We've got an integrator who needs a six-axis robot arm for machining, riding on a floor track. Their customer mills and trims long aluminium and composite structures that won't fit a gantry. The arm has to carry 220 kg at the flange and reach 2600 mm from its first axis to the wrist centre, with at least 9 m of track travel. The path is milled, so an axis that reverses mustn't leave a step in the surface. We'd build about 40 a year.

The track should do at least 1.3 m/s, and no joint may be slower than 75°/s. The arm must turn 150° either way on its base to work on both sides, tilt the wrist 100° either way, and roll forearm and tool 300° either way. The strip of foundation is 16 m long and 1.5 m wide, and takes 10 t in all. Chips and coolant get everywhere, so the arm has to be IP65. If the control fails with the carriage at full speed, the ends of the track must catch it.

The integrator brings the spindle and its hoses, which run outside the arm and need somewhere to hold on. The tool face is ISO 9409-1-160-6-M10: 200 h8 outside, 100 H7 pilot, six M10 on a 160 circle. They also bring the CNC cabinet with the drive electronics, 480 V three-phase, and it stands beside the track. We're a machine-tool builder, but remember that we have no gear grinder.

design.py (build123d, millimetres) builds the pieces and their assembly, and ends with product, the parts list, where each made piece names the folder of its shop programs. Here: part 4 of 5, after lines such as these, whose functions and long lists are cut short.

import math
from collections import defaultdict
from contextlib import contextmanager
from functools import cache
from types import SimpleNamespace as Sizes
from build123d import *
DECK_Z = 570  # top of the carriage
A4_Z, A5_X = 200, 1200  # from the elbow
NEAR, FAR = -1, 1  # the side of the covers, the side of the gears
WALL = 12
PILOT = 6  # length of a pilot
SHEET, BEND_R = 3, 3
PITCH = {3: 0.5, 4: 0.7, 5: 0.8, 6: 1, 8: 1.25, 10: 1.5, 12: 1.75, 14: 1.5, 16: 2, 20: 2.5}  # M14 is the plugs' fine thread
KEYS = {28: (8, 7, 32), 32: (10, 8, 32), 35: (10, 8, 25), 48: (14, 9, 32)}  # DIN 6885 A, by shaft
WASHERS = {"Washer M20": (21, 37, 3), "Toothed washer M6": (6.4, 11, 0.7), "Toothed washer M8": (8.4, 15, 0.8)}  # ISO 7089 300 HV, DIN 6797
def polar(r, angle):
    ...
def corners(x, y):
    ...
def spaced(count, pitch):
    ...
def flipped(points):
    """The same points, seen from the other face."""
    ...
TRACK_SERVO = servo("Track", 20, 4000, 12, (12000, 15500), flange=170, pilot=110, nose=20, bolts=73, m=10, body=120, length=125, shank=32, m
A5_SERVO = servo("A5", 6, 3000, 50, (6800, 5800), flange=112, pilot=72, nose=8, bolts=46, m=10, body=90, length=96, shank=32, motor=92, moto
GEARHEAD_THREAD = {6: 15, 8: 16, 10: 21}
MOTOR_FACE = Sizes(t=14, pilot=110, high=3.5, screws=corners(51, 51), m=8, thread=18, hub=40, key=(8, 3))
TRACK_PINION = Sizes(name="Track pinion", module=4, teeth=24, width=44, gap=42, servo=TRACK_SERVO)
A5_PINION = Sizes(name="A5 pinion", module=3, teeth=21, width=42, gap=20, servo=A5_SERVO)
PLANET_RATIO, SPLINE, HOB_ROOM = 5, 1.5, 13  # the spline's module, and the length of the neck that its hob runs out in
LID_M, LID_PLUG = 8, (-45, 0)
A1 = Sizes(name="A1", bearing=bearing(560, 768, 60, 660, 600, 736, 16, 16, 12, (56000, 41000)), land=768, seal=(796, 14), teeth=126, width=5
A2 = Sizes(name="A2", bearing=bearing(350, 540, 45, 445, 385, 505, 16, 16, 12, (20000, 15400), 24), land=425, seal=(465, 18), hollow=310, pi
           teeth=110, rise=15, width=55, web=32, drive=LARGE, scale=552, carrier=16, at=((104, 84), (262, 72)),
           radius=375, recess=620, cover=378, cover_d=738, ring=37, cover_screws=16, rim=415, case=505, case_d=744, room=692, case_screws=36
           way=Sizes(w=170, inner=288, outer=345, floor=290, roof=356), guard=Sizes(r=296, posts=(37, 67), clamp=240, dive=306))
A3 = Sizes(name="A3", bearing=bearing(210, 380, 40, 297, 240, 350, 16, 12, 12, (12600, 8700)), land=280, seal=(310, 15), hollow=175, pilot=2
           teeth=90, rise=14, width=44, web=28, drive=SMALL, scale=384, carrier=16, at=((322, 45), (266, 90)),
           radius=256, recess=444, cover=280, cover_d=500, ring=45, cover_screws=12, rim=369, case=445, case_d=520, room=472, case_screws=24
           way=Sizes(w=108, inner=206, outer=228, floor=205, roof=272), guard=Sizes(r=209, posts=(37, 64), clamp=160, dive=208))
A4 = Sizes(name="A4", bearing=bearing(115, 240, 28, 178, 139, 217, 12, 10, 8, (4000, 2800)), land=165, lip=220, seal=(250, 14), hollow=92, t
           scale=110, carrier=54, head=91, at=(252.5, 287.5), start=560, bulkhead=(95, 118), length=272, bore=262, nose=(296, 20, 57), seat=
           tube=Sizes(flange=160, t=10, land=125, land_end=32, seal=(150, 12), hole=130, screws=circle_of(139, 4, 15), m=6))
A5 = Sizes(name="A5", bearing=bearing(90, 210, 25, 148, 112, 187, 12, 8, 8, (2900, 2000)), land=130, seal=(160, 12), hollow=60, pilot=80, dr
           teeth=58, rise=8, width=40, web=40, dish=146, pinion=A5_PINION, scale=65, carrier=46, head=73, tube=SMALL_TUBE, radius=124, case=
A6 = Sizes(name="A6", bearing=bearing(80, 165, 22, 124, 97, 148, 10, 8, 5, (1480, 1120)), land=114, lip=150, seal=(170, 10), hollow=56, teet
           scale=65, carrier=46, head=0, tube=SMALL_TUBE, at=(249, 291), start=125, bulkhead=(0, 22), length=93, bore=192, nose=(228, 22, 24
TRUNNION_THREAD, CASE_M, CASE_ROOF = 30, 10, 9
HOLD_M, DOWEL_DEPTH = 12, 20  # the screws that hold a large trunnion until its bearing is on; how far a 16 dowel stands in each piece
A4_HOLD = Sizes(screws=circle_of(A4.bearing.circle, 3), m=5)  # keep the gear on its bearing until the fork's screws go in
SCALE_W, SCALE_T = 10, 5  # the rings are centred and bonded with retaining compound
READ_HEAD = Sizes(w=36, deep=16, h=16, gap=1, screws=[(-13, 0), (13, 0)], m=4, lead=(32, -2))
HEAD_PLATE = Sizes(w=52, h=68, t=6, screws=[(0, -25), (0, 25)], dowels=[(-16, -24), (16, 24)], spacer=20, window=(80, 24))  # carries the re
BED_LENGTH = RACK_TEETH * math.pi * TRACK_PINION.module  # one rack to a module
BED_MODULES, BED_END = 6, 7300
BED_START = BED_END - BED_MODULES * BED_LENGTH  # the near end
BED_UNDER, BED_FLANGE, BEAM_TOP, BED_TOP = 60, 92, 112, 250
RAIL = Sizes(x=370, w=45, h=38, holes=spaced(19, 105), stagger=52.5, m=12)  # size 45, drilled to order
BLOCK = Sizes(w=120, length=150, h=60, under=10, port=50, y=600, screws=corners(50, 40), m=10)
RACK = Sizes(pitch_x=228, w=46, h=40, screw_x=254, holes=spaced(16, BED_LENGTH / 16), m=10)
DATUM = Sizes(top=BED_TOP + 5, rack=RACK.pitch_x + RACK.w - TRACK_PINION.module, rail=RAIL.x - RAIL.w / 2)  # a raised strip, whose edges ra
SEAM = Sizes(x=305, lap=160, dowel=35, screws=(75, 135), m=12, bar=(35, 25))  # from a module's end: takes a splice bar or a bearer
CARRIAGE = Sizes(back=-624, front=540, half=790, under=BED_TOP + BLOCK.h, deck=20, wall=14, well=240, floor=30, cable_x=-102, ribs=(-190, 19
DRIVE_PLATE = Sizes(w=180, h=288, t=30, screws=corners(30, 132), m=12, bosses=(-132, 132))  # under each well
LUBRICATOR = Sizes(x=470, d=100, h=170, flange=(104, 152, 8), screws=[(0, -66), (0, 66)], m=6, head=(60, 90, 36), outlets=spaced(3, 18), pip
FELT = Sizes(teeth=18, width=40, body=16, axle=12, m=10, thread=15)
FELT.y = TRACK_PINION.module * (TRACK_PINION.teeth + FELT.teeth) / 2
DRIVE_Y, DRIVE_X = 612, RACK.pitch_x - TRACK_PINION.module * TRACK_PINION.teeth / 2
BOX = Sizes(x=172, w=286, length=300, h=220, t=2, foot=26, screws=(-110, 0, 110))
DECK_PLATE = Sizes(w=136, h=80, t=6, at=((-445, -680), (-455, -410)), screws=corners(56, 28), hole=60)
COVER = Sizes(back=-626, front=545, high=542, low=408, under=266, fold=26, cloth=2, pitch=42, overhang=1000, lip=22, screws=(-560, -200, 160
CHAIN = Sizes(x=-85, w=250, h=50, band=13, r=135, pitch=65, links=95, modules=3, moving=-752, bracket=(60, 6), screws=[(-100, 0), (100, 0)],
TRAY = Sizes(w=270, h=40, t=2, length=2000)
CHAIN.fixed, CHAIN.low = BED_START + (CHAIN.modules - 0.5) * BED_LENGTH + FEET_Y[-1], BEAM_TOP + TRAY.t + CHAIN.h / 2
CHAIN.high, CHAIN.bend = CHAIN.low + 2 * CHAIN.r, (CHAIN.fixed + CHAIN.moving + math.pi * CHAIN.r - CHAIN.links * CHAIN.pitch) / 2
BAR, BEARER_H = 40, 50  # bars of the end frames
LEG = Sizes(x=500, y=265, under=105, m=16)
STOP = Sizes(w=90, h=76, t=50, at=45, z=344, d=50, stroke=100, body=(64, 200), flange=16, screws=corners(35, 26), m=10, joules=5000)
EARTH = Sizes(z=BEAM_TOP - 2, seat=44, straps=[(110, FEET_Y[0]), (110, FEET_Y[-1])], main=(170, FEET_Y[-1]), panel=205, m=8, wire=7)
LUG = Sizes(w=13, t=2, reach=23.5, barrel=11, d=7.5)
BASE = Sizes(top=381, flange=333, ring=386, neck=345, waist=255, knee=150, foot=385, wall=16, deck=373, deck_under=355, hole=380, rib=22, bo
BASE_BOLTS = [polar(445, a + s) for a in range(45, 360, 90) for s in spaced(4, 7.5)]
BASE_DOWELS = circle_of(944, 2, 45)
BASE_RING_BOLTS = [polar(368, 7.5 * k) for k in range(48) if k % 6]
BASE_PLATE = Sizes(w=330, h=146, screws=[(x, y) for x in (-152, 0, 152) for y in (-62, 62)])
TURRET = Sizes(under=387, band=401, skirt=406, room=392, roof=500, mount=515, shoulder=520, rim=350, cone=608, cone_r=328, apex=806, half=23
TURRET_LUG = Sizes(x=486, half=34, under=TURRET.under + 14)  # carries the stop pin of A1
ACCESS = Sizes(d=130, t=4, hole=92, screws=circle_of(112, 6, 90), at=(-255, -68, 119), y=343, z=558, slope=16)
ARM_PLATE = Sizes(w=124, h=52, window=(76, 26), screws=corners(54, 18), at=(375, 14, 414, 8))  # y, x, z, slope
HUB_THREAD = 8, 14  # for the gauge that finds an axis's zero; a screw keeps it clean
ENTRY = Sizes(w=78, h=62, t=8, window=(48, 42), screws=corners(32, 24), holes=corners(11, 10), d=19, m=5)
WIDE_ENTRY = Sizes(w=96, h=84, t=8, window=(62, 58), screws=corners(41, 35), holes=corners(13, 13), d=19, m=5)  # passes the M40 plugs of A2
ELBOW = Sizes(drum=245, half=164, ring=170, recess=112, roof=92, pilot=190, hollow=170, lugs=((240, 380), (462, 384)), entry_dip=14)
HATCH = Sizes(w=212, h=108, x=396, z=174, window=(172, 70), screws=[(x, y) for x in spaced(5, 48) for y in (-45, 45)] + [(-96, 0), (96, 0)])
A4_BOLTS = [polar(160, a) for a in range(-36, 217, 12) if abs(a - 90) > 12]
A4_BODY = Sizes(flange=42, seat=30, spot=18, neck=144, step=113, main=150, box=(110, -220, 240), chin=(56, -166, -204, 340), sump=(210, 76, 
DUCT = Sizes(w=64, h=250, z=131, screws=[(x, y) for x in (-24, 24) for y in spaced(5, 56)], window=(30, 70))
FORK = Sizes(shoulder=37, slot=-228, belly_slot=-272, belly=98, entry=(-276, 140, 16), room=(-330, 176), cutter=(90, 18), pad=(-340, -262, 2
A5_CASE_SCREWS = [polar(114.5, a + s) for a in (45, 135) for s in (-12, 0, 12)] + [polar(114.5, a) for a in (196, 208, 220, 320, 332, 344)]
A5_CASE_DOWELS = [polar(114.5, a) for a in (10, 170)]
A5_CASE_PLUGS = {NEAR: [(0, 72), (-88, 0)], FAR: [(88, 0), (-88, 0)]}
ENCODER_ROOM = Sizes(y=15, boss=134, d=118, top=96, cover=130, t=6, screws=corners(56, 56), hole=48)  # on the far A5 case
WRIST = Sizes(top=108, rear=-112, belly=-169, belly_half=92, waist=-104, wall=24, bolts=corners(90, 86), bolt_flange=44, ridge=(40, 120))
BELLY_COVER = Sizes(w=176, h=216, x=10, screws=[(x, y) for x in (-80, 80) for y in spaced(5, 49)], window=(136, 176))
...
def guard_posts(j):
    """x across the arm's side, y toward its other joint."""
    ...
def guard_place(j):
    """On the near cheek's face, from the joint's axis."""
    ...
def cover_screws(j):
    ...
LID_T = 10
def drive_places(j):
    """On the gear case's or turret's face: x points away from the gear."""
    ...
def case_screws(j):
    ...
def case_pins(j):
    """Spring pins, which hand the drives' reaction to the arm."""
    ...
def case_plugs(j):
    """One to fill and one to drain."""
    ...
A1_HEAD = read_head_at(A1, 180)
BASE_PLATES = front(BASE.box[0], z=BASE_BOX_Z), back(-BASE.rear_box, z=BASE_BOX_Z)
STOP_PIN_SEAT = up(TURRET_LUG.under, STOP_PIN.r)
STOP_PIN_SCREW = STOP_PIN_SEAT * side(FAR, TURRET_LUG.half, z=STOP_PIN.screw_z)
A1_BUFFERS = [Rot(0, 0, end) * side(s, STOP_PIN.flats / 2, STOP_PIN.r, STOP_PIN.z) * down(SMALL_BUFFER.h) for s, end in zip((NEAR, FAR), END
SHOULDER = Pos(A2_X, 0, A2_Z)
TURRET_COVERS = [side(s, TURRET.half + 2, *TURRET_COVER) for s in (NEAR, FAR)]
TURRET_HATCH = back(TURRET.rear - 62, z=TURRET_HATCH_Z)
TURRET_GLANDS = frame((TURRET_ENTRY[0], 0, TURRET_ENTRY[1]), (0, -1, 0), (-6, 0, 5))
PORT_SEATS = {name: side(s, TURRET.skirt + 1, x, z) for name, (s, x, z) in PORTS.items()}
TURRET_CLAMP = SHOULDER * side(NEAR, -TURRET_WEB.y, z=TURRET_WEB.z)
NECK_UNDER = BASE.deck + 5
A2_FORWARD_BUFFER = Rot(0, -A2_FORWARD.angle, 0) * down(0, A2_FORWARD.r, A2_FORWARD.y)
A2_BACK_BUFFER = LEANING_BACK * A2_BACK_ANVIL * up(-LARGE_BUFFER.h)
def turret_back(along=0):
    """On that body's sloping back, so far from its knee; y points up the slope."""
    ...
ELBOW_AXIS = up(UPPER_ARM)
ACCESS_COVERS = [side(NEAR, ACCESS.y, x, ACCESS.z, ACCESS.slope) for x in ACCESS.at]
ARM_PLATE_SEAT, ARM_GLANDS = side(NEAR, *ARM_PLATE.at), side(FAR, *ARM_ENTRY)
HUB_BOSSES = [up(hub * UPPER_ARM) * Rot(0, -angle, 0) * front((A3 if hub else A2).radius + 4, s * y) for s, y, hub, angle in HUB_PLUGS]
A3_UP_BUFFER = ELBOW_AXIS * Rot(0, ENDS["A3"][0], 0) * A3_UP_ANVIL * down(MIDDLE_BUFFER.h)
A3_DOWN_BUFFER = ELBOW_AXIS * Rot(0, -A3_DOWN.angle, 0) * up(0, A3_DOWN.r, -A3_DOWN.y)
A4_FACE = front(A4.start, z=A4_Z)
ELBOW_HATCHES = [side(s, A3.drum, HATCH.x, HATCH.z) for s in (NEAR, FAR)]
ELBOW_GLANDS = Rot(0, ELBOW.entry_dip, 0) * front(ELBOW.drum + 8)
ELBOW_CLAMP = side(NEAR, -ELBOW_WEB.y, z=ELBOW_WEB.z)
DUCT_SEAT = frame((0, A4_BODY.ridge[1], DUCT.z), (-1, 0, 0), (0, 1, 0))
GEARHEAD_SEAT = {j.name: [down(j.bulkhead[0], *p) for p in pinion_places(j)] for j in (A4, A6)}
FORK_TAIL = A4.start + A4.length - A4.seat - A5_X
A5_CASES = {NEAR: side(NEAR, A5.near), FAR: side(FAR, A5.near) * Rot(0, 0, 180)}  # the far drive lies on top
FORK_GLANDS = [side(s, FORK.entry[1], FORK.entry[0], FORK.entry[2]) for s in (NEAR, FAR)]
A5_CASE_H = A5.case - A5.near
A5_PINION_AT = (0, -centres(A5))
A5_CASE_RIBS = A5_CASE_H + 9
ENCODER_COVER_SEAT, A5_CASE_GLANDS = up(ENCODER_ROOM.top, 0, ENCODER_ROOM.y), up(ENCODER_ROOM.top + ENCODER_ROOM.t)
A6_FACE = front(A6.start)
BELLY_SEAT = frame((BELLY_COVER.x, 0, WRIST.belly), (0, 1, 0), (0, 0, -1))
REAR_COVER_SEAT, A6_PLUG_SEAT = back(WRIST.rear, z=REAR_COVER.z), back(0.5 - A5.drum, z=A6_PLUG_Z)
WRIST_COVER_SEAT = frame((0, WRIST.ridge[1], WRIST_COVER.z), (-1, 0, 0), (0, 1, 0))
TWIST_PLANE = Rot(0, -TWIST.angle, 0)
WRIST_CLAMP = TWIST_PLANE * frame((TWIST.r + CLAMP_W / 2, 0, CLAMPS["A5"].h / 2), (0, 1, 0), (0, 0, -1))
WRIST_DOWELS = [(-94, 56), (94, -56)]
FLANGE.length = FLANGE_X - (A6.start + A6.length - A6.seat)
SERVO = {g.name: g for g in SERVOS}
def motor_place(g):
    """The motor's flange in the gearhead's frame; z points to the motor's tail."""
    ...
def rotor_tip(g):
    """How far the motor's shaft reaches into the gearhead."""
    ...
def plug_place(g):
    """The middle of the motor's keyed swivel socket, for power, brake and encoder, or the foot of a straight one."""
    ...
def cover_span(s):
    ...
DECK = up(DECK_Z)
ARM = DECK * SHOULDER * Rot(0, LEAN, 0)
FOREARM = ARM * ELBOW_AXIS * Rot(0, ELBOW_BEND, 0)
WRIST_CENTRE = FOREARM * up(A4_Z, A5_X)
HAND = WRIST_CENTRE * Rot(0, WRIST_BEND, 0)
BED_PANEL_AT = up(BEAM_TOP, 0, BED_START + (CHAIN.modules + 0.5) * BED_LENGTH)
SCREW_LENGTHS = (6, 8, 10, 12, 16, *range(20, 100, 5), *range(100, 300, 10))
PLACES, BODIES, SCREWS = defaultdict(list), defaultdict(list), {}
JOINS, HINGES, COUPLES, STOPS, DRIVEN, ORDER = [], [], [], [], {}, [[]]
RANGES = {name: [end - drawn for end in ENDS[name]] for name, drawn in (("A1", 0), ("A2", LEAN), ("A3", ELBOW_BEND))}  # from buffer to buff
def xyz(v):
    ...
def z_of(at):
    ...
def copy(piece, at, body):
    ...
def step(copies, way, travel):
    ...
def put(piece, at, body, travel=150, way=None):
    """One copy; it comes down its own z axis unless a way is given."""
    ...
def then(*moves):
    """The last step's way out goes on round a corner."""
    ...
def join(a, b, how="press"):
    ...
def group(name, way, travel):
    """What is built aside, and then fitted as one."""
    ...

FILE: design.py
def screwed(at, points, m, grip, body, thread=None, standard="ISO4762"):
    """Screws with their heads on the frame's plane, as long as the thread allows."""
    length = max(n for n in SCREW_LENGTHS if n <= grip + (thread or 2 * m) - 1.5 * PITCH[m])
    piece = f"{'Screw' if standard == 'ISO4762' else 'Button screw'} M{m}x{length}"
    SCREWS[piece] = standard, m, length
    step([copy(piece, at * Pos(*p), body) for p in points], z_of(at), length + 2)


def washered(washer, at, points, m, grip, body, thread=None):
    step([copy(washer, at * Pos(*p), body) for p in points], z_of(at), 10)
    screwed(at * up(WASHERS[washer][2]), points, m, grip + WASHERS[washer][2], body, thread)


def earthed(name, at):
    """A lug on a toothed washer; x points to its wire."""
    t = WASHERS["Toothed washer M8"][2]
    put("Toothed washer M8", at, "bed", 10)
    LUGS[name] = at * up(t)
    put("Earth lug", LUGS[name], "bed", 10)


def clamped(name, at, body, thread=None, travel=40):
    c = CLAMPS[name]
    put(f"{name} cable clamp", at, body, travel)
    screwed(at * up(c.h), c.screws, 5, c.h, body, thread)


def covered(piece, at, screws, body, t=SHEET, thread=None):
    cover = put(piece, at, body, 40)
    screwed(at * up(t), screws, 5, t, body, thread, "ISO7380")
    return cover


def dowelled(piece, at, points, depth, host, body):
    """Pins pressed so deep into the host's face."""
    for pin in step([copy(piece, at * up(-depth, *p), body) for p in points], z_of(at), depth + 4):
        join(pin, host)


def hinge(name, on, moves, at, way, **more):
    HINGES.append({"name": name, "type": "hinge", "on": on, "moves": moves, "at": xyz(at.position), "axis": xyz(way), **more})


def buffered(j, end, b, at, body, anvil):
    """The buffer that the anvil meets at one end of a joint's range."""
    STOPS.append({"joint": j.name, "at": RANGES[j.name][end], "between": [anvil, put(b.name, at, body, b.stud + 10)]})


def meshed(gear, gear_teeth, at, teeth):
    """The frame, turned so that a pinion on it meshes with that gear."""
    seen = Plane(at.inverse() * gear)
    toward, turn = math.degrees(math.atan2(-seen.origin.Y, -seen.origin.X)), math.degrees(math.atan2(seen.x_dir.Y, seen.x_dir.X))
    return at * Rot(0, 0, toward + 180 + (180 + (toward - turn) * gear_teeth) / teeth)


def fit_servo(name, g, p, at, turned_to, link):
    """A geared servo with its pinion; at: the gearhead's flange. Gives the pinion."""
    shaft, rotor, motor = f"{name} pinion", f"{name} rotor", at * motor_place(g)
    motor_parts = lambda: [copy(f"{g.name} motor", motor, link)] + ([copy(f"{g.name} rotor", motor, rotor)] if g.rotor else [])
    with group(f"{name} servo", z_of(at), 60 + p.gap + p.width + g.nose + (300 if p is TRACK_PINION else 0)):
        parts = [copy(f"{g.name} gearhead", at, link), copy(f"{g.name} gearhead output", turned_to, shaft)]
        parts += [copy(f"{g.name} gearhead input", at, rotor)] if g.apart else motor_parts()
        step(list(parts), z_of(at), 0)
        with group(f"{name} keyed pinion", -z_of(at), 60):
            seat = turned_to * up(-p.gap - p.width)
            pinion = put(p.name, seat, shaft)
            join(put(key_name(g.shank), seat * key_at(g.shank, sum(pinion_shank(p)) / 2), shaft, 20), pinion)
    join(pinion, parts[1])
    screwed(at * up(g.seat), corners(g.bolts, g.bolts), g.m, g.seat, link, GEARHEAD_THREAD[g.m])
    if g.apart:
        parts += step(motor_parts(), z_of(motor), rotor_tip(g) + 10)
        screwed(motor * up(MOTOR_FACE.t), MOTOR_FACE.screws, MOTOR_FACE.m, MOTOR_FACE.t, link, MOTOR_FACE.thread)
    hinge(shaft, link, shaft, at, z_of(at))
    if g.rotor:
        hinge(rotor, link, rotor, motor, z_of(motor))
        COUPLES.append({"follows": rotor, "drive": shaft, "ratio": g.ratio, "between": [BODIES[rotor][0], parts[1]], "unit": True})
    DRIVEN.setdefault(g.name, parts[-2:] if g.rotor else [parts[-1], parts[1]])
    PLUGS[name] = motor * plug_place(g)
    if g.top_socket:
        put("Plug M23", PLUGS[name], link, 20)
    return pinion


PLUGS, HEADS, HUBS, LUGS = {}, {}, {}, {}


def key_name(shaft):
    return "Key {}x{}x{}".format(*KEYS[shaft])

def fit_drive(name, j, at, lid_turn, gear, gear_at, link, sense, aside=None):
    """A stepped housing with its two stages and geared servo; sense: 1 if the gear stands still; aside: the way round what overhangs it."""
    d, g, shaft, sun = j.drive, SERVO[j.name], f"{name} shaft", f"{name} wheel"
    p, turning, lid = d.planets, meshed(gear_at, j.teeth, at, d.teeth), at * Rot(0, 0, lid_turn) * up(d.top)
    with group(f"{name} housing", z_of(at), 100 if aside else 420):
        housing = put(f"{d.name} drive housing", at, link)
        rings = step([copy(f"{d.name} pinion bearing outer ring", at, link), copy(f"{d.name} pinion bearing inner ring", at, shaft)], z_of(at), d.top + 10)
        screwed(at * up(d.floor - d.flange.m - 1), d.flange.screws, d.flange.m, d.flange.t - d.flange.m - 1, link)
        pinion = put(f"{d.name} pinion shaft", turning, shaft, 200, -z_of(at))
        dowelled("Dowel 12x28", at * down(0), d.dowels, 14, housing, link)
        _, output, driven = step([copy(f"{d.name} planetary {part}", place, body) for part, place, body in (("case", at, link), ("output", turning, shaft), ("input", at, sun))], z_of(at), 150)
        screwed(at * up(p.top - p.sunk), d.stage_bolts, d.m, p.top - p.sunk - d.floor, link)
        screwed(turning * up(p.web[1]), [(0, 0)], d.m, p.web[1] - d.spline[1], shaft)
        ORDER[-1][-1]["travel"] += d.wheel_top - p.web[1]
        key = put(key_name(p.shaft), at * key_at(p.shaft, d.key_z), sun, 7)
        then(z_of(at) * 100)
        wheel = put(f"{d.name} wheel", at, sun)
    if aside:
        then(aside, z_of(at) * 420)
    for pair in (rings[0], housing), (rings[1], pinion), (key, driven), (wheel, driven):
        join(*pair)
    screwed(at * up(p.top - p.sunk), d.foot_bolts, d.m, p.top - p.sunk, link)
    put(f"{d.name} drive lid", lid, link, 60)
    if aside:
        then(aside)
    screwed(lid * up(d.lid - LID_M - 1), d.lid_screws, LID_M, d.lid - LID_M - 1, link)
    if aside:
        then(z_of(at) * 20, aside, z_of(at) * 300)
    put("Screw plug", lid * up(d.lid, *LID_PLUG), link, 14)
    flange = lid * up(d.lid, stage(d))
    small = fit_servo(name, g, d.input, flange, meshed(at, d.wheel, flange, d.input.teeth), link)
    for body in shaft, sun:
        hinge(body, link, body, at, z_of(at))
    COUPLES.append({"follows": shaft, "drive": j.name, "ratio": sense * j.teeth / d.teeth, "between": [pinion, gear]})
    COUPLES.append({"follows": sun, "drive": shaft, "ratio": PLANET_RATIO, "between": [driven, output], "unit": True})
    COUPLES.append({"follows": f"{name} pinion", "drive": sun, "ratio": -d.wheel / d.input.teeth, "between": [small, wheel]})


def fit_read_head(j, at, body, spacer=0):
    put("Read head", at, body, 30)
    screwed(at * up(READ_HEAD.h - 5), READ_HEAD.screws, READ_HEAD.m, READ_HEAD.h - 5 + spacer, body, 7)
    HEADS[j.name] = at


def fit_bearing(j, outer_at, inner_at, outer, inner):
    b = j.bearing
    step([copy(f"{j.name} bearing outer ring", outer_at, outer), copy(f"{j.name} bearing inner ring", inner_at, inner)], z_of(outer_at), 160)
    screwed(outer_at * up(-b.m_out - 1), b.outer, b.m_out, b.b - b.m_out - 1, outer, 1.5 * b.m_out + 3 * (j in (A4, A6)))


def fit_carrier(j, at, body):
    join(put(f"{j.name} scale carrier", at, body, 100), put(f"{j.name} scale ring", at * up(j.carrier - SCALE_W), body, 100), "glue")
    if hasattr(j, "tube"):
        screwed(at * up(j.tube.t - j.tube.m), j.tube.screws, j.tube.m, j.tube.t - j.tube.m, body, 2 * j.tube.m + 2)


def fit_side(j, s, fork_at, drum_at, fork, cheek, drum):
    """Trunnion, seal and bearing of one side of a straddled joint. Gives the frame of the inner ring's outer face."""
    y = j.near if s == NEAR else j.far
    outer_at, inner_at = fork_at * side(s, y), drum_at * side(s, y)
    at, length = drum_at * side(s, j.drum), trunnion_length(j, s)
    piece = f"{j.name} {'' if j is A5 else 'near ' if s == NEAR else 'far '}trunnion"
    if s == FAR and j is not A5:
        with group(piece.lower(), z_of(at), 260):
            trunnion = put(piece, at, drum)
            for pin, face in ("Spring pin 16x40", at * down(0)), ("Spring pin 16x80", at * up(length)):
                dowelled(pin, face, gear_dowels(j), DOWEL_DEPTH, trunnion, drum)
    else:
        put(piece, at, drum, 260)
    if j is not A5:
        screwed(at * up(length - HOLD_M - 1), hold_screws(j), HOLD_M, length - HOLD_M - 1, drum)
    if fitted(j, s):
        put(f"{j.name} fitting ring", at * up(length), drum)
    join(put(f"{j.name} seal", outer_at * up(-j.bearing.b - j.seal[1] - 2), cheek, 160), fork)
    fit_bearing(j, outer_at, inner_at, cheek, drum)
    return inner_at


def fit_arm_joint(j, arm_at, drum_at, arm, drum, sense):
    b, link = j.bearing, "upper arm"
    near = fit_side(j, NEAR, arm_at, drum_at, arm, link, drum)
    fit_carrier(j, near, drum)
    screwed(near * up(j.carrier), b.inner, b.m_in, j.carrier + j.near - j.drum, drum, TRUNNION_THREAD)
    fit_read_head(j, arm_at * side(NEAR, j.near) * read_head_at(j, 0), link)
    face = arm_at * guard_place(j)
    step([copy("Spacer M5", face * Pos(*p), link) for p in guard_posts(j)], z_of(face), 60)
    put(f"{j.name} cable guard", face * up(GUARD.spacer), link, 40)
    screwed(face * up(GUARD.spacer + GUARD.t), guard_posts(j), 5, GUARD.spacer + GUARD.t, link, GUARD.thread)
    clamped(j.name, arm_at * side(NEAR, j.near + GUARD.spacer + GUARD.t, z=j.guard.clamp * (1 if j is A2 else -1)), link)
    far = fit_side(j, FAR, arm_at, drum_at, arm, link, drum)
    gear = put(f"{j.name} gear", far, drum)
    screwed(far * up(j.web), b.inner, b.m_in, j.web + j.far - j.drum, drum, TRUNNION_THREAD)
    join(put(f"{j.name} sealing cap", far * up(j.web - 16), drum, 60), gear)
    case, high = arm_at * side(FAR, j.rim), j.case - j.rim
    dowelled("Spring pin 12x40", case, case_pins(j), DOWEL_DEPTH, arm, link)
    put(f"{j.name} gear case", case, link)
    screwed(case * up(high - CASE_M - 1), case_screws(j), CASE_M, high - CASE_M - 1, link)
    step([copy("Screw plug", case * up(high, *p), link) for p in case_plugs(j)], z_of(case), 14)
    for letter, at, (_, lid_turn) in zip("ab", drive_places(j), j.at):
        fit_drive(j.name + letter, j, case * up(high) * at, lid_turn, gear, far, link, sense)
    ring = arm_at * side(NEAR, j.cover)
    put(f"{j.name} joint ring", ring, link)
    put(f"{j.name} cover", ring * up(j.ring), link)
    screwed(ring * up(j.ring + LID_T - 6.5), cover_screws(j), 6, j.ring + LID_T - 6.5, link)


def fit_roll_axis(j, housing, hub, link, output):
    """The servos of A4 or A6, and the cartridge of nose, bearing and gear; hub: the output's face on the bearing."""
    b, g, nose_at = j.bearing, j.pinion.servo, housing * up(j.length)
    gear_at, high = hub * down(-b.b), j.nose[1]
    join(put(f"{j.name} encoder seal", housing * up(j.bulkhead[1] - j.tube.seal[1] - 2), link, j.length), f"{j.name} housing-1")
    for letter, seat in zip("ab", GEARHEAD_SEAT[j.name]):
        at = housing * seat
        pinion = fit_servo(j.name + letter, g, j.pinion, at, meshed(gear_at, j.teeth, at, j.pinion.teeth), link)
        COUPLES.append({"follows": f"{j.name}{letter} pinion", "drive": j.name, "ratio": j.teeth / j.pinion.teeth, "between": [pinion, f"{j.name} gear-1"]})
    with group(f"{j.name} cartridge", z_of(housing), 220):
        nose = put(f"{j.name} nose", nose_at, link)
        fit_bearing(j, nose_at * up(-j.seat), hub, link, output)
        join(put(f"{j.name} seal", nose_at * down(high - 1), link, 30, z_of(housing)), nose)
        gear = put(f"{j.name} gear", gear_at, output)
        if j is A4:
            screwed(hub * up(-A4_HOLD.m - 1), A4_HOLD.screws, A4_HOLD.m, b.b - A4_HOLD.m - 1, output)
            join(put("A4 cable seal", hub * up(-b.b - 20), output, 60), gear)
        else:
            with group("tool flange", z_of(hub), 80):
                join(put("Tool flange", hub, output), put("A6 sealing cap", hub * down(FLANGE.length - 12), output, 40))
            grip = j.rise + j.width - b.m_in - 1
            screwed(gear_at * up(grip), b.inner, b.m_in, grip + b.b, output)
        fit_carrier(j, gear_at * up(j.rise + j.width), output)
    screwed(nose_at * up(high - j.nose_m - 1), j.nose_screws, j.nose_m, high - j.nose_m - 1, link)
    fit_read_head(j, housing * read_head_at(j) * down(j.head), link)


def fit_sockets(kind, at, sockets, body):
    """Each goes in from the panel's face, and its nut from behind."""
    for piece, place, travel in (kind, Pos(), 50), ("Socket nut", down(-SHEET), 45):
        step([copy(f"{piece} M{m}", at * Pos(x, y) * place, body) for x, y, m in sockets], z_of(at * place), travel)


def fit_board(at, body):
    with group(f"{body} hub", z_of(at), 80):
        hatch = put("Board hatch", at, body)
        for standoff in step([copy("Standoff", at * down(SHEET, *p), body) for p in BOARD.holes], z_of(at), 20):
            join(standoff, hatch)  # clinched: the sheet flows into an undercut in the shank, which is drawn plain
        board = HUBS[body] = at * down(-BOARD.stand - 1)
        put("Hub board", board, body, 20)
        p, top = LEAD_PLATE, BOARD.t + LEAD_PLATE.spacer + LEAD_PLATE.t
        screwed(board * up(BOARD.t), [q for q in BOARD.holes if q not in p.screws], 3, BOARD.t, body)
        step([copy("Spacer M3", board * up(BOARD.t, *q), body) for q in p.screws], z_of(board), 20)
        put("Lead plate", board * up(top - p.t), body, 20)
        screwed(board * up(top), p.screws, 3, top, body, BOARD.stand)
    screwed(at * up(SHEET), HATCH.screws, 5, SHEET, body, None, "ISO7380")


def drive_plate_at(s):
    """y points to the carriage's middle."""
    return up(CARRIAGE.under, DRIVE_X, s * DRIVE_Y) * Rot(0, 0, 180 * (s == FAR))


def felt_at(s):
    return up(CARRIAGE.under, DRIVE_X, s * (DRIVE_Y - FELT.y))


def track_pinion_at(s):
    """Turned into mesh with the rack."""
    return DECK * up(WELL_FLOOR, DRIVE_X, s * DRIVE_Y) * Rot(0, 0, -math.degrees((s * DRIVE_Y - BED_START) / (RACK.pitch_x - DRIVE_X)))


def build_track():
    z, modules = Vector(0, 0, 1), [Pos(0, BED_START + (k + 0.5) * BED_LENGTH) for k in range(BED_MODULES)]
    step([copy("Levelling element", at * Pos(x, y) * Rot(0, 0, 180 * (x < 0)), "bed") for at in modules for x, y in BED_FEET], z, 100)
    for at in modules:
        module = put("Bed module", at, "bed")
        step([copy("Nut M20", at * up(BED_FLANGE, *p), "bed") for p in BED_FEET], z, 30)
        dowelled("Dowel 16x40", at * up(DATUM.top), SEAM.dowels, DOWEL_DEPTH, module, "bed")
    for at in (seam * up(DATUM.top, x, BED_LENGTH / 2) * Rot(0, 0, 90) for seam in modules[:-1] for x in (-SEAM.x, SEAM.x)):
        put("Splice bar", at, "bed", 40)
        screwed(at * up(SEAM.bar[1] - SEAM.m - 1), SPLICE_SCREWS, SEAM.m, SEAM.bar[1] - SEAM.m - 1, "bed")
    sides = [[at * Rot(0, 0, 90 - 90 * s) * up(BED_TOP, RAIL.x) for at in modules[::s]] for s in (1, -1)]
    for piece, k in ("Long end rail", 0), *(("Rail", k) for k in range(BED_MODULES - 1)), ("Short end rail", -1):
        step([copy(piece, row[k], "bed") for row in sides], z, 60)
    screwed(up(BED_TOP + RAIL.h - 17), [p for at in modules for p in moved(at, [(x, y) for x in (-RAIL.x, RAIL.x) for y in RAIL.holes])], RAIL.m, RAIL.h - 17, "bed")
    rack = put("Rack", up(BED_TOP, RACK.pitch_x, BED_START), "bed", 60)
    screwed(up(BED_TOP + RACK.h - 12), [p for at in modules for p in moved(at, [(RACK.screw_x, y) for y in RACK.holes])], RACK.m, RACK.h - 12, "bed")
    for at in modules[: CHAIN.modules]:
        put("Cable tray", at * up(BEAM_TOP, CHAIN.x), "bed", 160)
        washered("Toothed washer M6", at * up(BEAM_TOP + TRAY.t, CHAIN.x), TRAY.screws[:-2] if at is modules[CHAIN.modules - 1] else TRAY.screws, CHAIN.m, TRAY.t, "bed", 14)
    grip = WASHERS["Toothed washer M8"][2] + LUG.t
    seats = {("main", 0): modules[CHAIN.modules] * up(EARTH.z, *EARTH.main) * Rot(0, 0, -90)}
    seats |= {(k, s): modules[k + (s == NEAR)] * up(EARTH.z, *EARTH.straps[s == FAR]) * Rot(0, 0, 90 * s) for k in range(BED_MODULES - 1) for s in (FAR, NEAR)}
    for name, at in seats.items():
        earthed(name, at)
        screwed(at * up(grip), [(0, 0)], EARTH.m, grip, "bed")
    with group("connector panel", z, 160):
        put("Connector panel", BED_PANEL_AT, "bed")
        bolt = BED_PANEL_AT * BED_PANEL_FACE * Pos(-EARTH.panel, 0) * Rot(0, 0, 90)
        screwed(bolt * down(-SHEET), [(0, 0)], EARTH.m, SHEET + grip, "bed", 22)
        earthed(("main", 1), bolt)
        put("Nut M8", bolt * up(grip), "bed", 30)
    washered("Toothed washer M6", BED_PANEL_AT * up(SHEET), BED_PANEL.screws, CHAIN.m, SHEET, "bed", 14)
    fit_sockets("Inlet", BED_PANEL_AT * BED_PANEL_FACE, [(-x, y, m) for x, y, m in SOCKETS.values()], "bed")
    felts = {}
    with group("carriage", -Vector(0, 1, 0), round(CARRIAGE.half - BED_START)):
        carriage = put("Carriage", DECK, "carriage")
        dowelled("Dowel", down(CARRIAGE.under), BLOCK_PINS, 16, carriage, "carriage")
        for s in NEAR, FAR:
            plate = drive_plate_at(s)
            put("Drive plate", plate, "carriage", 50, -z)
            screwed(plate * down(0), DRIVE_PLATE.screws, DRIVE_PLATE.m, DRIVE_PLATE.t, "carriage")
            felt, turning = f"felt wheel {s + 2}", meshed(track_pinion_at(s), TRACK_PINION.teeth, felt_at(s), FELT.teeth)
            felts[s] = step([copy("Felt axle", felt_at(s), "carriage"), copy("Felt wheel", turning, felt)], -z, 30)[1], felt
            hinge(felt, "carriage", felt, turning, z)
        put("Lubricator", DECK * LUBRICATOR_SEAT, "carriage", 60)
        screwed(DECK * LUBRICATOR_SEAT * up(LUBRICATOR.flange[2]), LUBRICATOR.screws, LUBRICATOR.m, LUBRICATOR.flange[2], "carriage")
        step([copy("Runner block", up(BED_TOP, x, y) * Rot(0, 0, 180 * (y < 0)), "carriage") for x, y in BLOCKS], -z, 40)
        screwed(down(CARRIAGE.under - 15), [(x + u, y + v) for x, y in BLOCKS for u, v in BLOCK.screws], BLOCK.m, 15, "carriage")
    ORDER[-1].append({"put": [copy("Energy chain", Pos(CHAIN.x, 0), "bed"), copy("Energy chain upper run", Pos(CHAIN.x, 0), "carriage")], "in_place": "threaded"})
    washered("Toothed washer M6", up(BEAM_TOP + TRAY.t + CHAIN.bracket[1], CHAIN.x, CHAIN.fixed), CHAIN.screws, CHAIN.m, TRAY.t + CHAIN.bracket[1], "bed", 14)
    screwed(DECK * CHAIN_SEAT * up(CHAIN.bracket[1]), CHAIN.screws, CHAIN.m, CHAIN.bracket[1], "carriage", 16)
    then(-z * 80, Vector(0, -200, 0), Vector(CHAIN.w + 10, 0, 0), z * 400)
    radius = RACK.pitch_x - DRIVE_X
    for letter, s in zip("ab", (NEAR, FAR)):
        at = DECK * up(WELL_FLOOR, DRIVE_X, s * DRIVE_Y)
        pinion = fit_servo("Track " + letter, TRACK_SERVO, TRACK_PINION, at, track_pinion_at(s), "carriage")
        COUPLES.append({"follows": f"Track {letter} pinion", "drive": "track", "ratio": -math.degrees(1 / radius), "between": [pinion, rack]})
        COUPLES.append({"follows": felts[s][1], "drive": f"Track {letter} pinion", "ratio": -TRACK_PINION.teeth / FELT.teeth, "between": [felts[s][0], pinion]})
    for s, end in (NEAR, BED_START), (FAR, BED_END):
        at = up(DATUM.top, 0, end) * Rot(0, 0, 90 * s)  # x points off the bed's end
        buffers = [at * back(STOP.t - STOP.at, y, STOP.z - DATUM.top) for y in (-SEAM.x, SEAM.x)]
        with group(f"end frame {s + 2}", z, 120):
            cross = put("Cross bar", at * up(-BAR / 2, LEG.y) * Rot(0, 0, 90), "bed")
            bearers = step([copy("Bearer", at * Pos(0, y), "bed") for y in (-SEAM.x, SEAM.x)], z, 50)
            stops = step([copy("Stop block", place, "bed") for place in buffers], z, 50)
            glides = step([copy("Glide bar", at * up(RAIL.top - DATUM.top, 0, y), "bed") for y in (-RAIL.x, RAIL.x)], z, 50)
            legs = step([copy("Leg", at * up(LEG.under - DATUM.top, LEG.y, y), "bed") for y in (-LEG.x, LEG.x)], -z, 50)
            plate = put("End plate", Pos(0, end + s * COVER.overhang + COVER.plate * (s == FAR)) * Plane.XZ.location, "bed", 50, Vector(0, s, 0))
            for y in -LEG.x, LEG.x:
                with group(f"foot {len(PLACES['Levelling foot']) + 1}", -z, 50):
                    put("Levelling foot", at * up(-DATUM.top, LEG.y, y), "bed")
                    put("Nut M16", at * down(LEG.under - DATUM.top, LEG.y, y), "bed", 50, z)
        for bearer, stop, leg, glide in zip(bearers, stops, legs, glides):  # MIG fillet welds; the stop block's go right through
            for pair in (bearer, cross), (stop, bearer), (leg, cross), (plate, bearer), (glide, cross), (plate, glide):
                join(*pair, "weld")
        screwed(at * up(BEARER_H - SEAM.m - 1), [(-x, y) for x in SEAM.screws for y in (-SEAM.x, SEAM.x)], SEAM.m, BEARER_H - SEAM.m - 1, "bed")
        for place in buffers:
            put("Buffer", place, "bed", STOP.t + STOP.stroke + 10, Vector(0, s, 0))
            screwed(place * down(-STOP.flange), STOP.screws, STOP.m, STOP.flange, "bed", 22)
            then(Vector(0, s * STOP.body[1], 0), z * 400)
    for s, piece in (NEAR, "Near carriage end"), (FAR, "Far carriage end"):
        with group(piece.lower(), z, 340):
            sheet = put(piece, DECK, "carriage")
            for nut in step([copy("Clinch nut", side(-s, SHEET - CARRIAGE.half, *p), "carriage") for p in COVER_SCREWS], Vector(0, -s, 0), 10):
                join(nut, sheet)  # clinched, and drawn without its undercut
        screwed(DECK * up(SHEET), END_HOLES[s], 5, SHEET, "carriage", None, "ISO7380")
    for end, holes in SKIRT_HOLES.items():
        put(f"{end.title()} skirt", DECK, "carriage", 340)
        screwed(DECK * up(SHEET), holes, 5, SHEET, "carriage", None, "ISO7380")
    plate = DECK * Pos(DECK_PANEL.x, 0)
    with group("connector plate", z, 60):
        put("Connector plate", plate, "carriage")
        fit_sockets("Socket", DECK * up(SHEET), ARM_SOCKETS.values(), "carriage")
    screwed(plate * up(SHEET), DECK_PANEL.screws, 5, SHEET, "carriage", None, "ISO7380")
    step([copy(f"Plug M{m}", DECK * up(SHEET, x, y), "carriage") for x, y, m in ARM_SOCKETS.values()], z, 20)
    with group("harness post", z, 40):
        post = put("Harness post", DECK, "carriage")
        for nut in step([copy("Clinch nut", DECK * POST_FACE * down(-SHEET, *p), "carriage") for p in CLAMPS["Base"].screws], Vector(0, 1, 0), 10):
            join(nut, post)
        clamped("Base", DECK * POST_FACE, "carriage", 9)
    screwed(DECK * up(SHEET), HARNESS_POST.screws, 5, SHEET, "carriage")
    for s in NEAR, FAR:
        put("Drive box", DECK * box_at(s), "carriage", 260)
        screwed(DECK * box_at(s) * up(BOX.t), BOX_SCREWS, 5, BOX.t, "carriage", None, "ISO7380")
    for p in DECK_PLATE.at:
        covered("Deck plate", DECK * Pos(*p), DECK_PLATE.screws, "carriage", DECK_PLATE.t)
    for s, piece in (NEAR, "Near folding cover"), (FAR, "Far folding cover"):
        put(piece, Pos(), "bed", 400)
        for y, way, body, t in (s * CARRIAGE.half, s, "carriage", SHEET), (cover_span(s)[s > 0], -s, "bed", COVER.plate):
            screwed(side(way, way * y + 2), [(-way * x, z) for x, z in COVER_SCREWS], 5, 2, body, 7.5, "ISO7380")


def build_base():
    z, b, seat = Vector(0, 0, 1), A1.bearing, DECK * up(TURRET.seat)
    dowelled("Dowel 16x40", DECK, BASE_DOWELS, DOWEL_DEPTH, "Carriage-1", "carriage")
    with group("base", z, HARNESS_POST.h + 20):
        dowelled("Dowel", DECK * A1_HEAD * down(BASE.deck_under), flipped(HEAD_PLATE.dowels), 13, put("Base", DECK, "carriage"), "carriage")
    washered("Washer M20", DECK * up(BASE.pad_h), BASE_BOLTS, 20, BASE.pad_h, "carriage", 36)
    with group("turret", z, 120):
        turret = put("Turret", DECK, "turret")
        join(put("A1 wear sleeve", seat * down(A1.neck[1]), "turret", 120), turret)
        join(put("A1 scale ring", DECK * up(NECK_UNDER), "turret", 60, -z), turret, "glue")
        with group("A1 bearing", -z, 160):
            step([copy("A1 bearing outer ring", seat, "carriage"), copy("A1 bearing inner ring", seat, "turret")], z, 0)
            gear = put("A1 gear", seat, "carriage")
            screwed(seat * up(A1.width - 12), A1.gear_bolts, 10, A1.width - 12, "carriage", 22)
            join(put("A1 inner seal", seat * up(PILOT), "carriage", 60), gear)
        screwed(seat * down(b.m_in + 1 - b.b), b.inner, b.m_in, b.b - b.m_in - 1, "turret")
        join(put("A1 seal", DECK * up(TURRET.under + 2), "turret", 60, -z), turret)
        pin = put("A1 stop pin", DECK * STOP_PIN_SEAT, "turret", STOP_PIN.depth + 40, -z)
        screwed(DECK * STOP_PIN_SCREW, [(0, 0)], STOP_PIN.m, TURRET_LUG.half - STOP_PIN.shank / 2, "turret")
    for bay in range(8):  # between the ribs
        screwed(DECK * down(BASE.flange), [(x, -y) for x, y in BASE_RING_BOLTS[5 * bay : 5 * bay + 5]], 12, BASE.top - BASE.flange, "carriage", 28)
        then(Vector(*polar(200, 45 * bay + 22.5)))
    for end, at in enumerate(A1_BUFFERS):
        buffered(A1, end, SMALL_BUFFER, DECK * at, "carriage", pin)
    p, under = HEAD_PLATE, DECK * up(BASE.deck_under) * A1_HEAD
    with group("A1 read head", -z, 215):
        put("Head plate", under * up(-p.t), "carriage")
        step([copy("Spacer", under * Pos(*q), "carriage") for q in READ_HEAD.screws], z, 20)
        fit_read_head(A1, under * up(p.spacer), "carriage", p.spacer)
    then(Vector(-260, 0, 0))
    screwed(under * down(-p.t), p.screws, 5, p.t, "carriage", 12)
    then(Vector(0, 0, -180), Vector(-260, 0, 0))
    fit_board(DECK * TURRET_HATCH, "turret")
    for letter, at, (_, lid_turn) in zip("ab", drive_places(A1), A1.at):
        fit_drive("A1" + letter, A1, DECK * up(TURRET.mount) * at, lid_turn, gear, seat, "turret", 1, Vector(-40, 0, 0) if letter == "b" else None)  # the post of A2's stop stands over the far one
    for at in BASE_PLATES:
        covered("Base plate", DECK * at, BASE_PLATE.screws, "carriage")
    for at in TURRET_COVERS:
        covered("Access cover", DECK * at, ACCESS.screws, "turret", ACCESS.t)
    covered("Turret cable entry", DECK * TURRET_GLANDS, ENTRY.screws, "turret", ENTRY.t)
    clamped("Turret", DECK * turret_back(BACK_RUN.clamp), "turret", BACK_RUN.thread)
    for name, at in PORT_SEATS.items():
        put("Breather plug" if name == "fill" else "Drain plug", DECK * at, "turret", 30)
    clamped("A2", DECK * TURRET_CLAMP, "turret", travel=500)

def build_arm():
    arm = put("Upper arm", ARM, "upper arm", 900)
    buffered(A2, 0, LARGE_BUFFER, DECK * A2_BACK_BUFFER, "turret", arm)
    buffered(A2, 1, LARGE_BUFFER, ARM * A2_FORWARD_BUFFER, "upper arm", "Turret-1")
    buffered(A3, 0, MIDDLE_BUFFER, ARM * A3_UP_BUFFER, "upper arm", "Elbow housing-1")
    buffered(A3, 1, MIDDLE_BUFFER, ARM * A3_DOWN_BUFFER, "upper arm", "Elbow housing-1")
    fit_arm_joint(A2, ARM, DECK * SHOULDER, arm, "turret", 1)
    with group("elbow", z_of(ARM), 600):
        put("Elbow housing", FOREARM, "forearm")
        clamped("A3", FOREARM * ELBOW_CLAMP, "forearm", travel=320)
    fit_arm_joint(A3, ARM * ELBOW_AXIS, FOREARM, arm, "forearm", -1)
    for at in ACCESS_COVERS:
        covered("Access cover", ARM * at, ACCESS.screws, "upper arm", ACCESS.t)
    covered("Arm cable entry", ARM * ARM_GLANDS, WIDE_ENTRY.screws, "upper arm", WIDE_ENTRY.t)
    covered("Arm plate", ARM * ARM_PLATE_SEAT, ARM_PLATE.screws, "upper arm")
    for at in HUB_BOSSES:
        screwed(ARM * at, [(0, 0)], HUB_THREAD[0], 0, "upper arm", HUB_THREAD[1])
    c = WRIST_COUPLING
    put("Wrist coupling", FOREARM * up(ELBOW.roof + WALL, c.x, c.y), "forearm", HATCH.z - c.h / 2 - ELBOW.roof - WALL)
    then(Plane(FOREARM).x_dir * (HATCH.x - c.x), Vector(0, -200, 0))
    screwed(FOREARM * down(ELBOW.roof, c.x, c.y), c.screws, c.m, WALL, "forearm")
    then(Plane(FOREARM).x_dir * 400)
    covered("Hatch", FOREARM * ELBOW_HATCHES[0], HATCH.screws, "forearm")
    fit_board(FOREARM * ELBOW_HATCHES[1], "forearm")
    covered("Elbow cable entry", FOREARM * ELBOW_GLANDS, ENTRY.screws, "forearm", ENTRY.t)


def build_wrist():
    housing, a6 = FOREARM * A4_FACE, HAND * A6_FACE
    with group("A4 unit", z_of(housing), 260):
        put("A4 housing", housing, "forearm")
        fit_roll_axis(A4, housing, WRIST_CENTRE * front(FORK_TAIL), "forearm", "fork")
    screwed(housing * up(A4_BODY.seat), A4_BOLTS, 8, A4_BODY.seat, "forearm", 20)
    covered("Duct cover", housing * DUCT_SEAT, DUCT.screws, "forearm")
    with group("fork", z_of(housing), 80):
        join(put("Fork", WRIST_CENTRE, "fork"), put("A4 wear sleeve", WRIST_CENTRE * back(FORK_TAIL + FORK.shoulder), "fork", 60))
    screwed(WRIST_CENTRE * front(FORK.room[0]), A4.bearing.inner, A4.bearing.m_in, FORK.room[0] - FORK_TAIL + A4.bearing.b, "fork")
    with group("wrist", z_of(housing), 400):
        body = put("Wrist body", HAND, "wrist")
        clamped("A5", HAND * WRIST_CLAMP, "wrist", travel=140)
        dowelled("Dowel", a6, WRIST_DOWELS, 12, body, "wrist")
        with group("A6 unit", z_of(a6), 260):
            put("A6 housing", a6, "wrist")
            fit_roll_axis(A6, a6, a6 * up(A6.length - A6.seat), "wrist", "flange")
        screwed(a6 * up(WRIST.bolt_flange), WRIST.bolts, 10, WRIST.bolt_flange, "wrist")
        covered("Belly cover", HAND * BELLY_SEAT, BELLY_COVER.screws, "wrist", thread=8)
        covered("Rear cover", HAND * REAR_COVER_SEAT, REAR_COVER.screws, "wrist")
        covered("Wrist cover", a6 * WRIST_COVER_SEAT, WRIST_COVER.screws, "wrist")
        put("Screw plug", a6 * A6_PLUG_SEAT, "wrist", 14)
    b, top = A5.bearing, A5.web
    for letter, s, glands in zip("ab", (NEAR, FAR), FORK_GLANDS):
        face, case = fit_side(A5, s, WRIST_CENTRE, HAND, "Fork-1", "fork", "wrist"), WRIST_CENTRE * A5_CASES[s]
        gear = put("A5 gear", face, "wrist")
        grip = top - b.m_in - 1
        screwed(face * up(grip), b.inner, b.m_in, grip + A5.near - A5.drum, "wrist")
        dowelled("Dowel", case, A5_CASE_DOWELS, 12, "Fork-1", "fork")
        if s == NEAR:
            join(put("A5 sealing cap", face * up(top - 16), "wrist", 60), gear)
            put("A5 near case", case, "fork", 90)
        else:
            fit_carrier(A5, face * up(top), "wrist")
            with group("A5 far case", z_of(case), 110):
                join(put("A5 far case", case, "fork"), put("A5 encoder seal", case * down(A5_CASE_H - A5.case_floor + A5.tube.seal[1] + 2), "fork", 80))
            fit_read_head(A5, case * read_head_at(A5) * up(A5.head), "fork")
            covered("Encoder cover", case * ENCODER_COVER_SEAT, ENCODER_ROOM.screws, "fork", ENCODER_ROOM.t, 12)
        screwed(case * up(A5_CASE_H - 9), A5_CASE_SCREWS, 8, A5_CASE_H - 9, "fork", 14)
        step([copy("Screw plug", case * up(A5_CASE_RIBS, *p), "fork") for p in A5_CASE_PLUGS[s]], z_of(case), 14)
        at = case * up(A5_CASE_H, *A5_PINION_AT) * Rot(0, 0, 90)
        pinion = fit_servo("A5" + letter, A5_SERVO, A5_PINION, at, meshed(face, A5.teeth, at, A5_PINION.teeth), "fork")
        COUPLES.append({"follows": f"A5{letter} pinion", "drive": "A5", "ratio": -s * A5.teeth / A5_PINION.teeth, "between": [pinion, gear]})
        covered(f"{'Near' if s == NEAR else 'Far'} fork cable entry", WRIST_CENTRE * glands, ENTRY.screws, "fork", ENTRY.t)
    covered("Wrist cable entry", case * A5_CASE_GLANDS, ENTRY.screws, "fork", ENTRY.t)


# ================================================================ cables
# Rails, all from the cabinet, which is left out, through the connector panel on the bed:
#   480 V three-phase, 75 A at the cabinet's fuses: one servo module for each of the 14 motors, rated 30 A on A2, 15 A on track, A1 and A3, 4 A in the wrist, with peaks of twice that.
#   24 V, 14 A: the 14 holding brakes, each on the safe brake output of its servo module; they hold when unpowered.
#   24 V, 2 A: the two hub boards, fused at 1 A each, and from them the six read heads.
# Each motor has one hybrid cable for power, earth, brake, winding sensor and its own encoder: 6 mm2 on A2, 2.5 mm2 on track, A1 and A3, 0.75 mm2 in the wrist, all for 90 deg C.
# Their connectors bear the peaks: M40, 70 A, on A2; M23, 30 A, on the others; M12 on the trunk. Chain cable runs from the bed to the deck's connector plate, and torsion cable from its plugs on;
# the cables of A5 and A6 part again at the coupling in the elbow housing, 16 A. From there on those of A6, and the lead of its read head, are robot cable for 360 degrees a metre each way.
# The inlets on the bed have pins, and take the plugs of the cabinet's cables; the deck's sockets have sleeves.
# Each link from carriage to wrist is earthed at least twice, through the motors that are screwed to it; the bed by the cabinet's own protective conductor of 16 mm2, which lands on the panel's earth bolt
# and goes on to the bed and over each of its seams. Toothed washers bond the chain, the trays and the panel to the bed.
# The track's lubricator has its own battery.
# The signal trunk runs to the turret hub (read heads of A1 and A2) and on to the elbow hub (A3 to A6). Both are the same board: the turret's has two ports to spare, and the elbow's ends the trunk.
# The 120 ohm plug in its free trunk socket is left out
# Stop buttons and door switches act on two channels in the cabinet: a controlled stop, then brakes on and torque off, the track's drives too.
UNDER_RIBS = 338
# The slack for A4: a laced coil in the elbow housing leaves each cable 2 m to twist in, 180 degrees a metre. The read heads' leads have a coil inside it
COIL = Sizes(z=204, end=507, taper=640, pitch=42, turns=4, r=80, lead_r=56, lead_pitch=36, lead_turns=5.25)
WRIST_CABLES = {name: WRIST_COUPLING.y - y for name, y in zip(FORK_BORE, spaced(4, 12))}  # where they pass the coupling
LAST_RUN = {  # from the cable entry to the motor, in the frame of the link that carries it
    **{name: [(-414, s * 20, z) for z in (TURRET.knee, 1026)] for name, s in (("A1a", NEAR), ("A1b", FAR))},
    "A2a": [(-190, 535, 430), (-190, 535, 40), (136, 535, -43)], "A2b": [(-218, 535, 430), (-218, 535, -61)],
    "A3a": [(-230, 620, 700), (-290, 872, 760)], "A3b": [(-160, 620, 690), (-160, 872, 740)],
    "A5a": [(-329, -245, -35)], "A5b": [(-329, 245, 55)],
}
# Past their clamp in the wrist the cables of A6 lie still. turn: how far from A5 each turns across the wrist, and y: how far it goes; roof, drop: x and z of its corners on the way back to its plug
WRIST_RUN = Sizes(turn={"A6b": 144, "A6a": 132, "lead": 116}, y={"A6b": 42, "A6a": 42, "lead": -10}, roof=(-20, 76), drop=34)
HUB_RISE = 58


def via(body, at, *points):
    return [(body, (at * Pos(*p)).position) for p in points]


def heading(body, at, point, way):
    """A point on a curve, with the way that the cable runs there."""
    return [(body, (at * Pos(*point)).position, ((at * Pos(*way)).position - at.position).normalized())]


def cable(d, stations, finish="black rubber"):
    """Straight runs from corner to corner, with bends of three diameters."""
    points = [station[1] for station in stations]
    ways = [(b - a).normalized() for a, b in zip(points, points[1:])]
    through = [[stations[0][0], points[0], ways[0]]]
    for (body, point, *way), before, after in zip(stations[1:], ways, ways[1:]):
        reach = max(3.1 * d * math.tan(math.radians(before.get_angle(after)) / 2), 1)
        through += [[body, point, *way]] if way else [[body, point - before * reach, before], [body, point + after * reach, after]]
    through.append([stations[-1][0], points[-1], ways[-1]])
    return {"d": d, "finish": finish, "through": [[body, xyz(p), xyz(way)] for body, p, way in through]}


def entry(body, at, hole, inside, outside, plate=ENTRY):
    """Out through one membrane of a cable entry."""
    return via(body, at * Pos(*plate.holes[hole]), (0, 0, -inside), (0, 0, outside))


def plugged(name, body, way):
    """On into a motor's socket, which swivels to meet it."""
    seen = (PLUGS[name].inverse() * Pos(way[-1][1])).position
    toward = Vector(seen.X, seen.Y).normalized()
    return way + via(body, PLUGS[name], toward * PLUG_R)


def from_head(name, body, rise):
    """Out of a read head's side, and round a corner along its axis."""
    x, y = READ_HEAD.lead
    return via(body, HEADS[name], (READ_HEAD.w / 2, y, 8), (x, y, 8), (x, y, rise))


def to_hub(body, port):
    return via(body, HUBS[body] * Pos(*port), (0, 0, HUB_RISE), (0, 0, BOARD.t + 6))


def along_track(name):
    """From its socket on the bed through the energy chain, and on to the carriage."""
    c, x, (u, v, _) = CHAIN, CHAIN.x + LANE[name], SOCKETS[name]
    way = via("bed", BED_PANEL_AT * BED_PANEL_FACE * Pos(-u, v), (0, 0, -CONNECTOR.rear), (0, 0, -CONNECTOR.rear - 80)) + via("bed", Pos(), (x, c.fixed + 420, c.low))
    for body, angle in ("bed", 270), ("bed", 180), ("carriage", 90):
        (y, z), along = polar(c.r, angle), polar(1, angle - 90)
        way += heading(body, Pos(), (x, c.bend + y, c.low + c.r + z), (0, *along))
    return way + via("carriage", Pos(), (x, c.moving + 90, c.high))


def to_deck(name):
    x, (u, v, _) = CHAIN.x + LANE[name], SOCKETS[name]
    return along_track(name) + via("carriage", Pos(), (x, -450, UNDER_RIBS), (u, -150, UNDER_RIBS), (u, v, UNDER_RIBS), (u, v, DECK_Z + SHEET - CONNECTOR.rear))


def up_a1(name):
    """From its plug on the deck through the clamp on the post; from there on it twists."""
    x, (u, v, _), y = LANE[name], SOCKETS[name], HARNESS_POST.y - CLAMPS["Base"].h / 2
    way = via("carriage", DECK, (u, v, SHEET + CONNECTOR.plug), (u, v, 110), (x, y, HARNESS_POST.clamp - 50), (x, y, HARNESS_POST.clamp + 40))
    return way + via("turret", DECK, (x, 0, 690 - x / 2))


def over_guard(j, x):
    """Out of the hollow axis, through the clamp on the guard, and down into the cheek."""
    y = j.near + GUARD.spacer + GUARD.t + CLAMPS[j.name].h / 2
    at, s = (ARM, 1) if j is A2 else (ARM * ELBOW_AXIS, -1)
    drop = y - j.way.floor - 26
    return via("upper arm", at, *((x, -v, s * z) for v, z in ((y, 0), (y, j.guard.dive), (y - drop, j.guard.dive + drop * math.tan(math.radians(28))))))


def through_a2(name):
    """Through the clamp in the drum's far bore, and back along the axis."""
    x, y = SHOULDER_LANE[name], TURRET_WEB.y - CLAMPS["A2"].h / 2
    return via("turret", DECK * SHOULDER, (x, y, TURRET_WEB.z - 95 - x / 3), (x, y, 0)) + over_guard(A2, x) + via("upper arm", ARM, (x, -290, 512))


def through_a3(name, top):
    """Along the axis, and up through the clamp in the elbow's far bore."""
    x, y = ELBOW_LANE[name], ELBOW_WEB.y - CLAMPS["A3"].h / 2
    return via("upper arm", ARM, (x, -226, 700)) + over_guard(A3, x)[::-1] + via("forearm", FOREARM, (x, y, 0), (x, y, top))


def from_arm_head(j, x):
    """From the read head round the scale and onto the guard."""
    out, (at, s) = over_guard(j, x), (ARM, 1) if j is A2 else (ARM * ELBOW_AXIS, -1)
    y = (at.inverse() * Pos(out[0][1])).position.Y
    u, z = polar(j.guard.r, 40)
    return from_head(j.name, "upper arm", -y - j.near) + via("upper arm", at, (u, y, s * z), (x + 20, y, s * (j.guard.clamp + 30)), (x, y, s * (j.guard.clamp + 24))) + out[:1]


def in_wrist(name):
    """From the hollow A5 round the wide bend, through the clamp, and on across the wrist."""
    b, at, lane = TWIST, HAND * TWIST_PLANE, CLAMPS["A5"].lanes[name]
    way = []
    for angle in 180, 225, 270:
        x, y = polar(b.y - lane, angle)
        way += heading("wrist", at, (b.r + x, b.y + y, 0), (*polar(1, angle + 90), 0))
    return way + via("wrist", at, (WRIST_RUN.turn[name], lane, 0), (WRIST_RUN.turn[name], WRIST_RUN.y[name], 0))


def through_a4(name, start, r, pitch, turns):
    """Round the coil from that angle on, and in a further half turn into the hollow axis."""
    (y, z), way = FORK_BORE[name], []

    def point(turn):
        inward = min(max(2 * (turn - turns), 0), 1)
        ease = inward**2 * (3 - 2 * inward)
        u, v = polar(r + (math.hypot(y, z) - r) * ease, start + 360 * turn)
        return Vector(COIL.end + pitch * (turn - turns) + (COIL.taper - COIL.end - pitch / 2) * inward**2, u, COIL.z + (A4_Z - COIL.z) * ease + v)

    for turn in (k / 8 for k in range(round(8 * turns) + 4)):
        way += heading("forearm", FOREARM, point(turn), point(turn + 0.001) - point(turn))
    way += heading("forearm", FOREARM, (COIL.taper + 20, y, A4_Z + z), (1, 0, 0))
    return way + via("fork", WRIST_CENTRE, (FORK_TAIL - 60, y, z), (FORK.room[0] - 10, y, z))


def from_coupling(name):
    k, y, z = list(WRIST_CABLES).index(name), WRIST_CABLES[name], COIL.z - COIL.r
    turns = COIL.turns - k / 4
    return via("forearm", FOREARM, (WRIST_COUPLING.x + WRIST_COUPLING.w / 2, y, z), (COIL.end - COIL.pitch * turns, y, z)) + through_a4(name, 270, COIL.r, COIL.pitch, turns)


def round_fork(hole, case_hole, y):
    """From the fork's far cable entry to the one on the far A5 case, and in through its grommet."""
    case = WRIST_CENTRE * A5_CASES[FAR] * A5_CASE_GLANDS
    return entry("fork", WRIST_CENTRE * FORK_GLANDS[1], hole, 120, y - FORK.entry[1]) + entry("fork", case, case_hole, 11, y - A5.near - A5_CASE_GLANDS.position.Z)[::-1]


def to_elbow(name, top):
    return up_a1(name) + through_a2(name) + through_a3(name, top)


def motor_ways():
    for name, s, run in ("Track a", NEAR, [(-662, 262)]), ("Track b", FAR, [(-480, UNDER_RIBS - 22), (400, UNDER_RIBS - 22)]):
        x, y, top = DRIVE_X + CARRIAGE.cable_x, s * DRIVE_Y, PLUGS[name].position.Z
        yield name, "carriage", along_track(name) + via("carriage", Pos(), *((CHAIN.x + LANE[name], *p) for p in run), (x, y, 262), (x, y, top))
    for name, hole in ("A1a", 0), ("A1b", 1):
        down_back = via("turret", DECK * turret_back(), *((CLAMPS["Turret"].lanes[name], *p) for p in BACK_RUN.bends))
        yield name, "turret", up_a1(name) + entry("turret", DECK * TURRET_GLANDS, hole, 110, BACK_RUN.out) + down_back + via("turret", DECK, *LAST_RUN[name])
    for name, hole in ("A2a", 2), ("A2b", 3), ("A3a", 0), ("A3b", 1):
        yield name, "upper arm", up_a1(name) + through_a2(name) + entry("upper arm", ARM * ARM_GLANDS, hole, 70, 80, WIDE_ENTRY) + via("upper arm", ARM, *LAST_RUN[name])
    for name, hole in ("A4a", 2), ("A4b", 3):
        yield name, "forearm", to_elbow(name, 136) + entry("forearm", FOREARM * ELBOW_GLANDS, hole, 90, 133)
    for name, glands, hole in ("A5a", FORK_GLANDS[0], 2), ("A5b", FORK_GLANDS[1], 0):
        yield name, "fork", from_coupling(name) + entry("fork", WRIST_CENTRE * glands, hole, 120, 90) + via("fork", WRIST_CENTRE, *LAST_RUN[name])


def to_a6(name, hole, case_hole, y):
    (x, z), plug = WRIST_RUN.roof, (HAND.inverse() * PLUGS[name] * up(CONNECTOR.plug)).position
    return from_coupling(name) + round_fork(hole, case_hole, y) + in_wrist(name) + via("wrist", HAND, (x, plug.Y, z), (plug.X, plug.Y, WRIST_RUN.drop), plug)


def earth_straps():
    end = lambda name, reach: via("bed", LUGS[name], (LUG.reach + reach, 0, LUG.d / 2 + 0.1))
    over = lambda name: via("bed", LUGS[name], (LUG.reach + 90, 0, 30))
    ways = [end((k, FAR), 0) + end((k, FAR), 30) + over((k, FAR)) + over((k, NEAR)) + end((k, NEAR), 30) + end((k, NEAR), 0) for k in range(BED_MODULES - 1)]
    panel = via("bed", LUGS["main", 1], (LUG.reach + 30, 0, 80))
    ways.append(end(("main", 1), 0) + end(("main", 1), 30) + panel + over(("main", 0)) + end(("main", 0), 30) + end(("main", 0), 0))
    return [cable(EARTH.wire, way, "green plastic") for way in ways]


def grease_pipes():
    p, low, felt = LUBRICATOR, BED_TOP + BLOCK.port, CARRIAGE.under - FELT.body / 2
    z, block_y, beside, felt_y = DECK_Z + p.z, BLOCK.y - BLOCK.length / 2 - p.fitting, RAIL.x - 70, DRIVE_Y - FELT.y
    (a, b, c), behind = p.crossings, -RAIL.x - 50
    runs = ([(beside, a, z), (beside, a, felt), (beside, felt_y, felt), (DRIVE_X + 9 + p.fitting, felt_y, felt)],
            [(behind, b, z), (behind, b, low), (-RAIL.x, b, low), (-RAIL.x, block_y, low)],
            [(p.x + p.outlets[2], c, low), (RAIL.x, c, low), (RAIL.x, block_y, low)])
    ways = [[(p.x + x, p.head[1] / 2 + p.fitting, z), (p.x + x, y, z), *run] for x, y, run in zip(p.outlets, p.crossings, runs)]
    return [cable(p.pipe, via("carriage", Pos(), *((x, s * y, z) for x, y, z in way)), "zinc steel") for way in ways for s in (NEAR, FAR)]
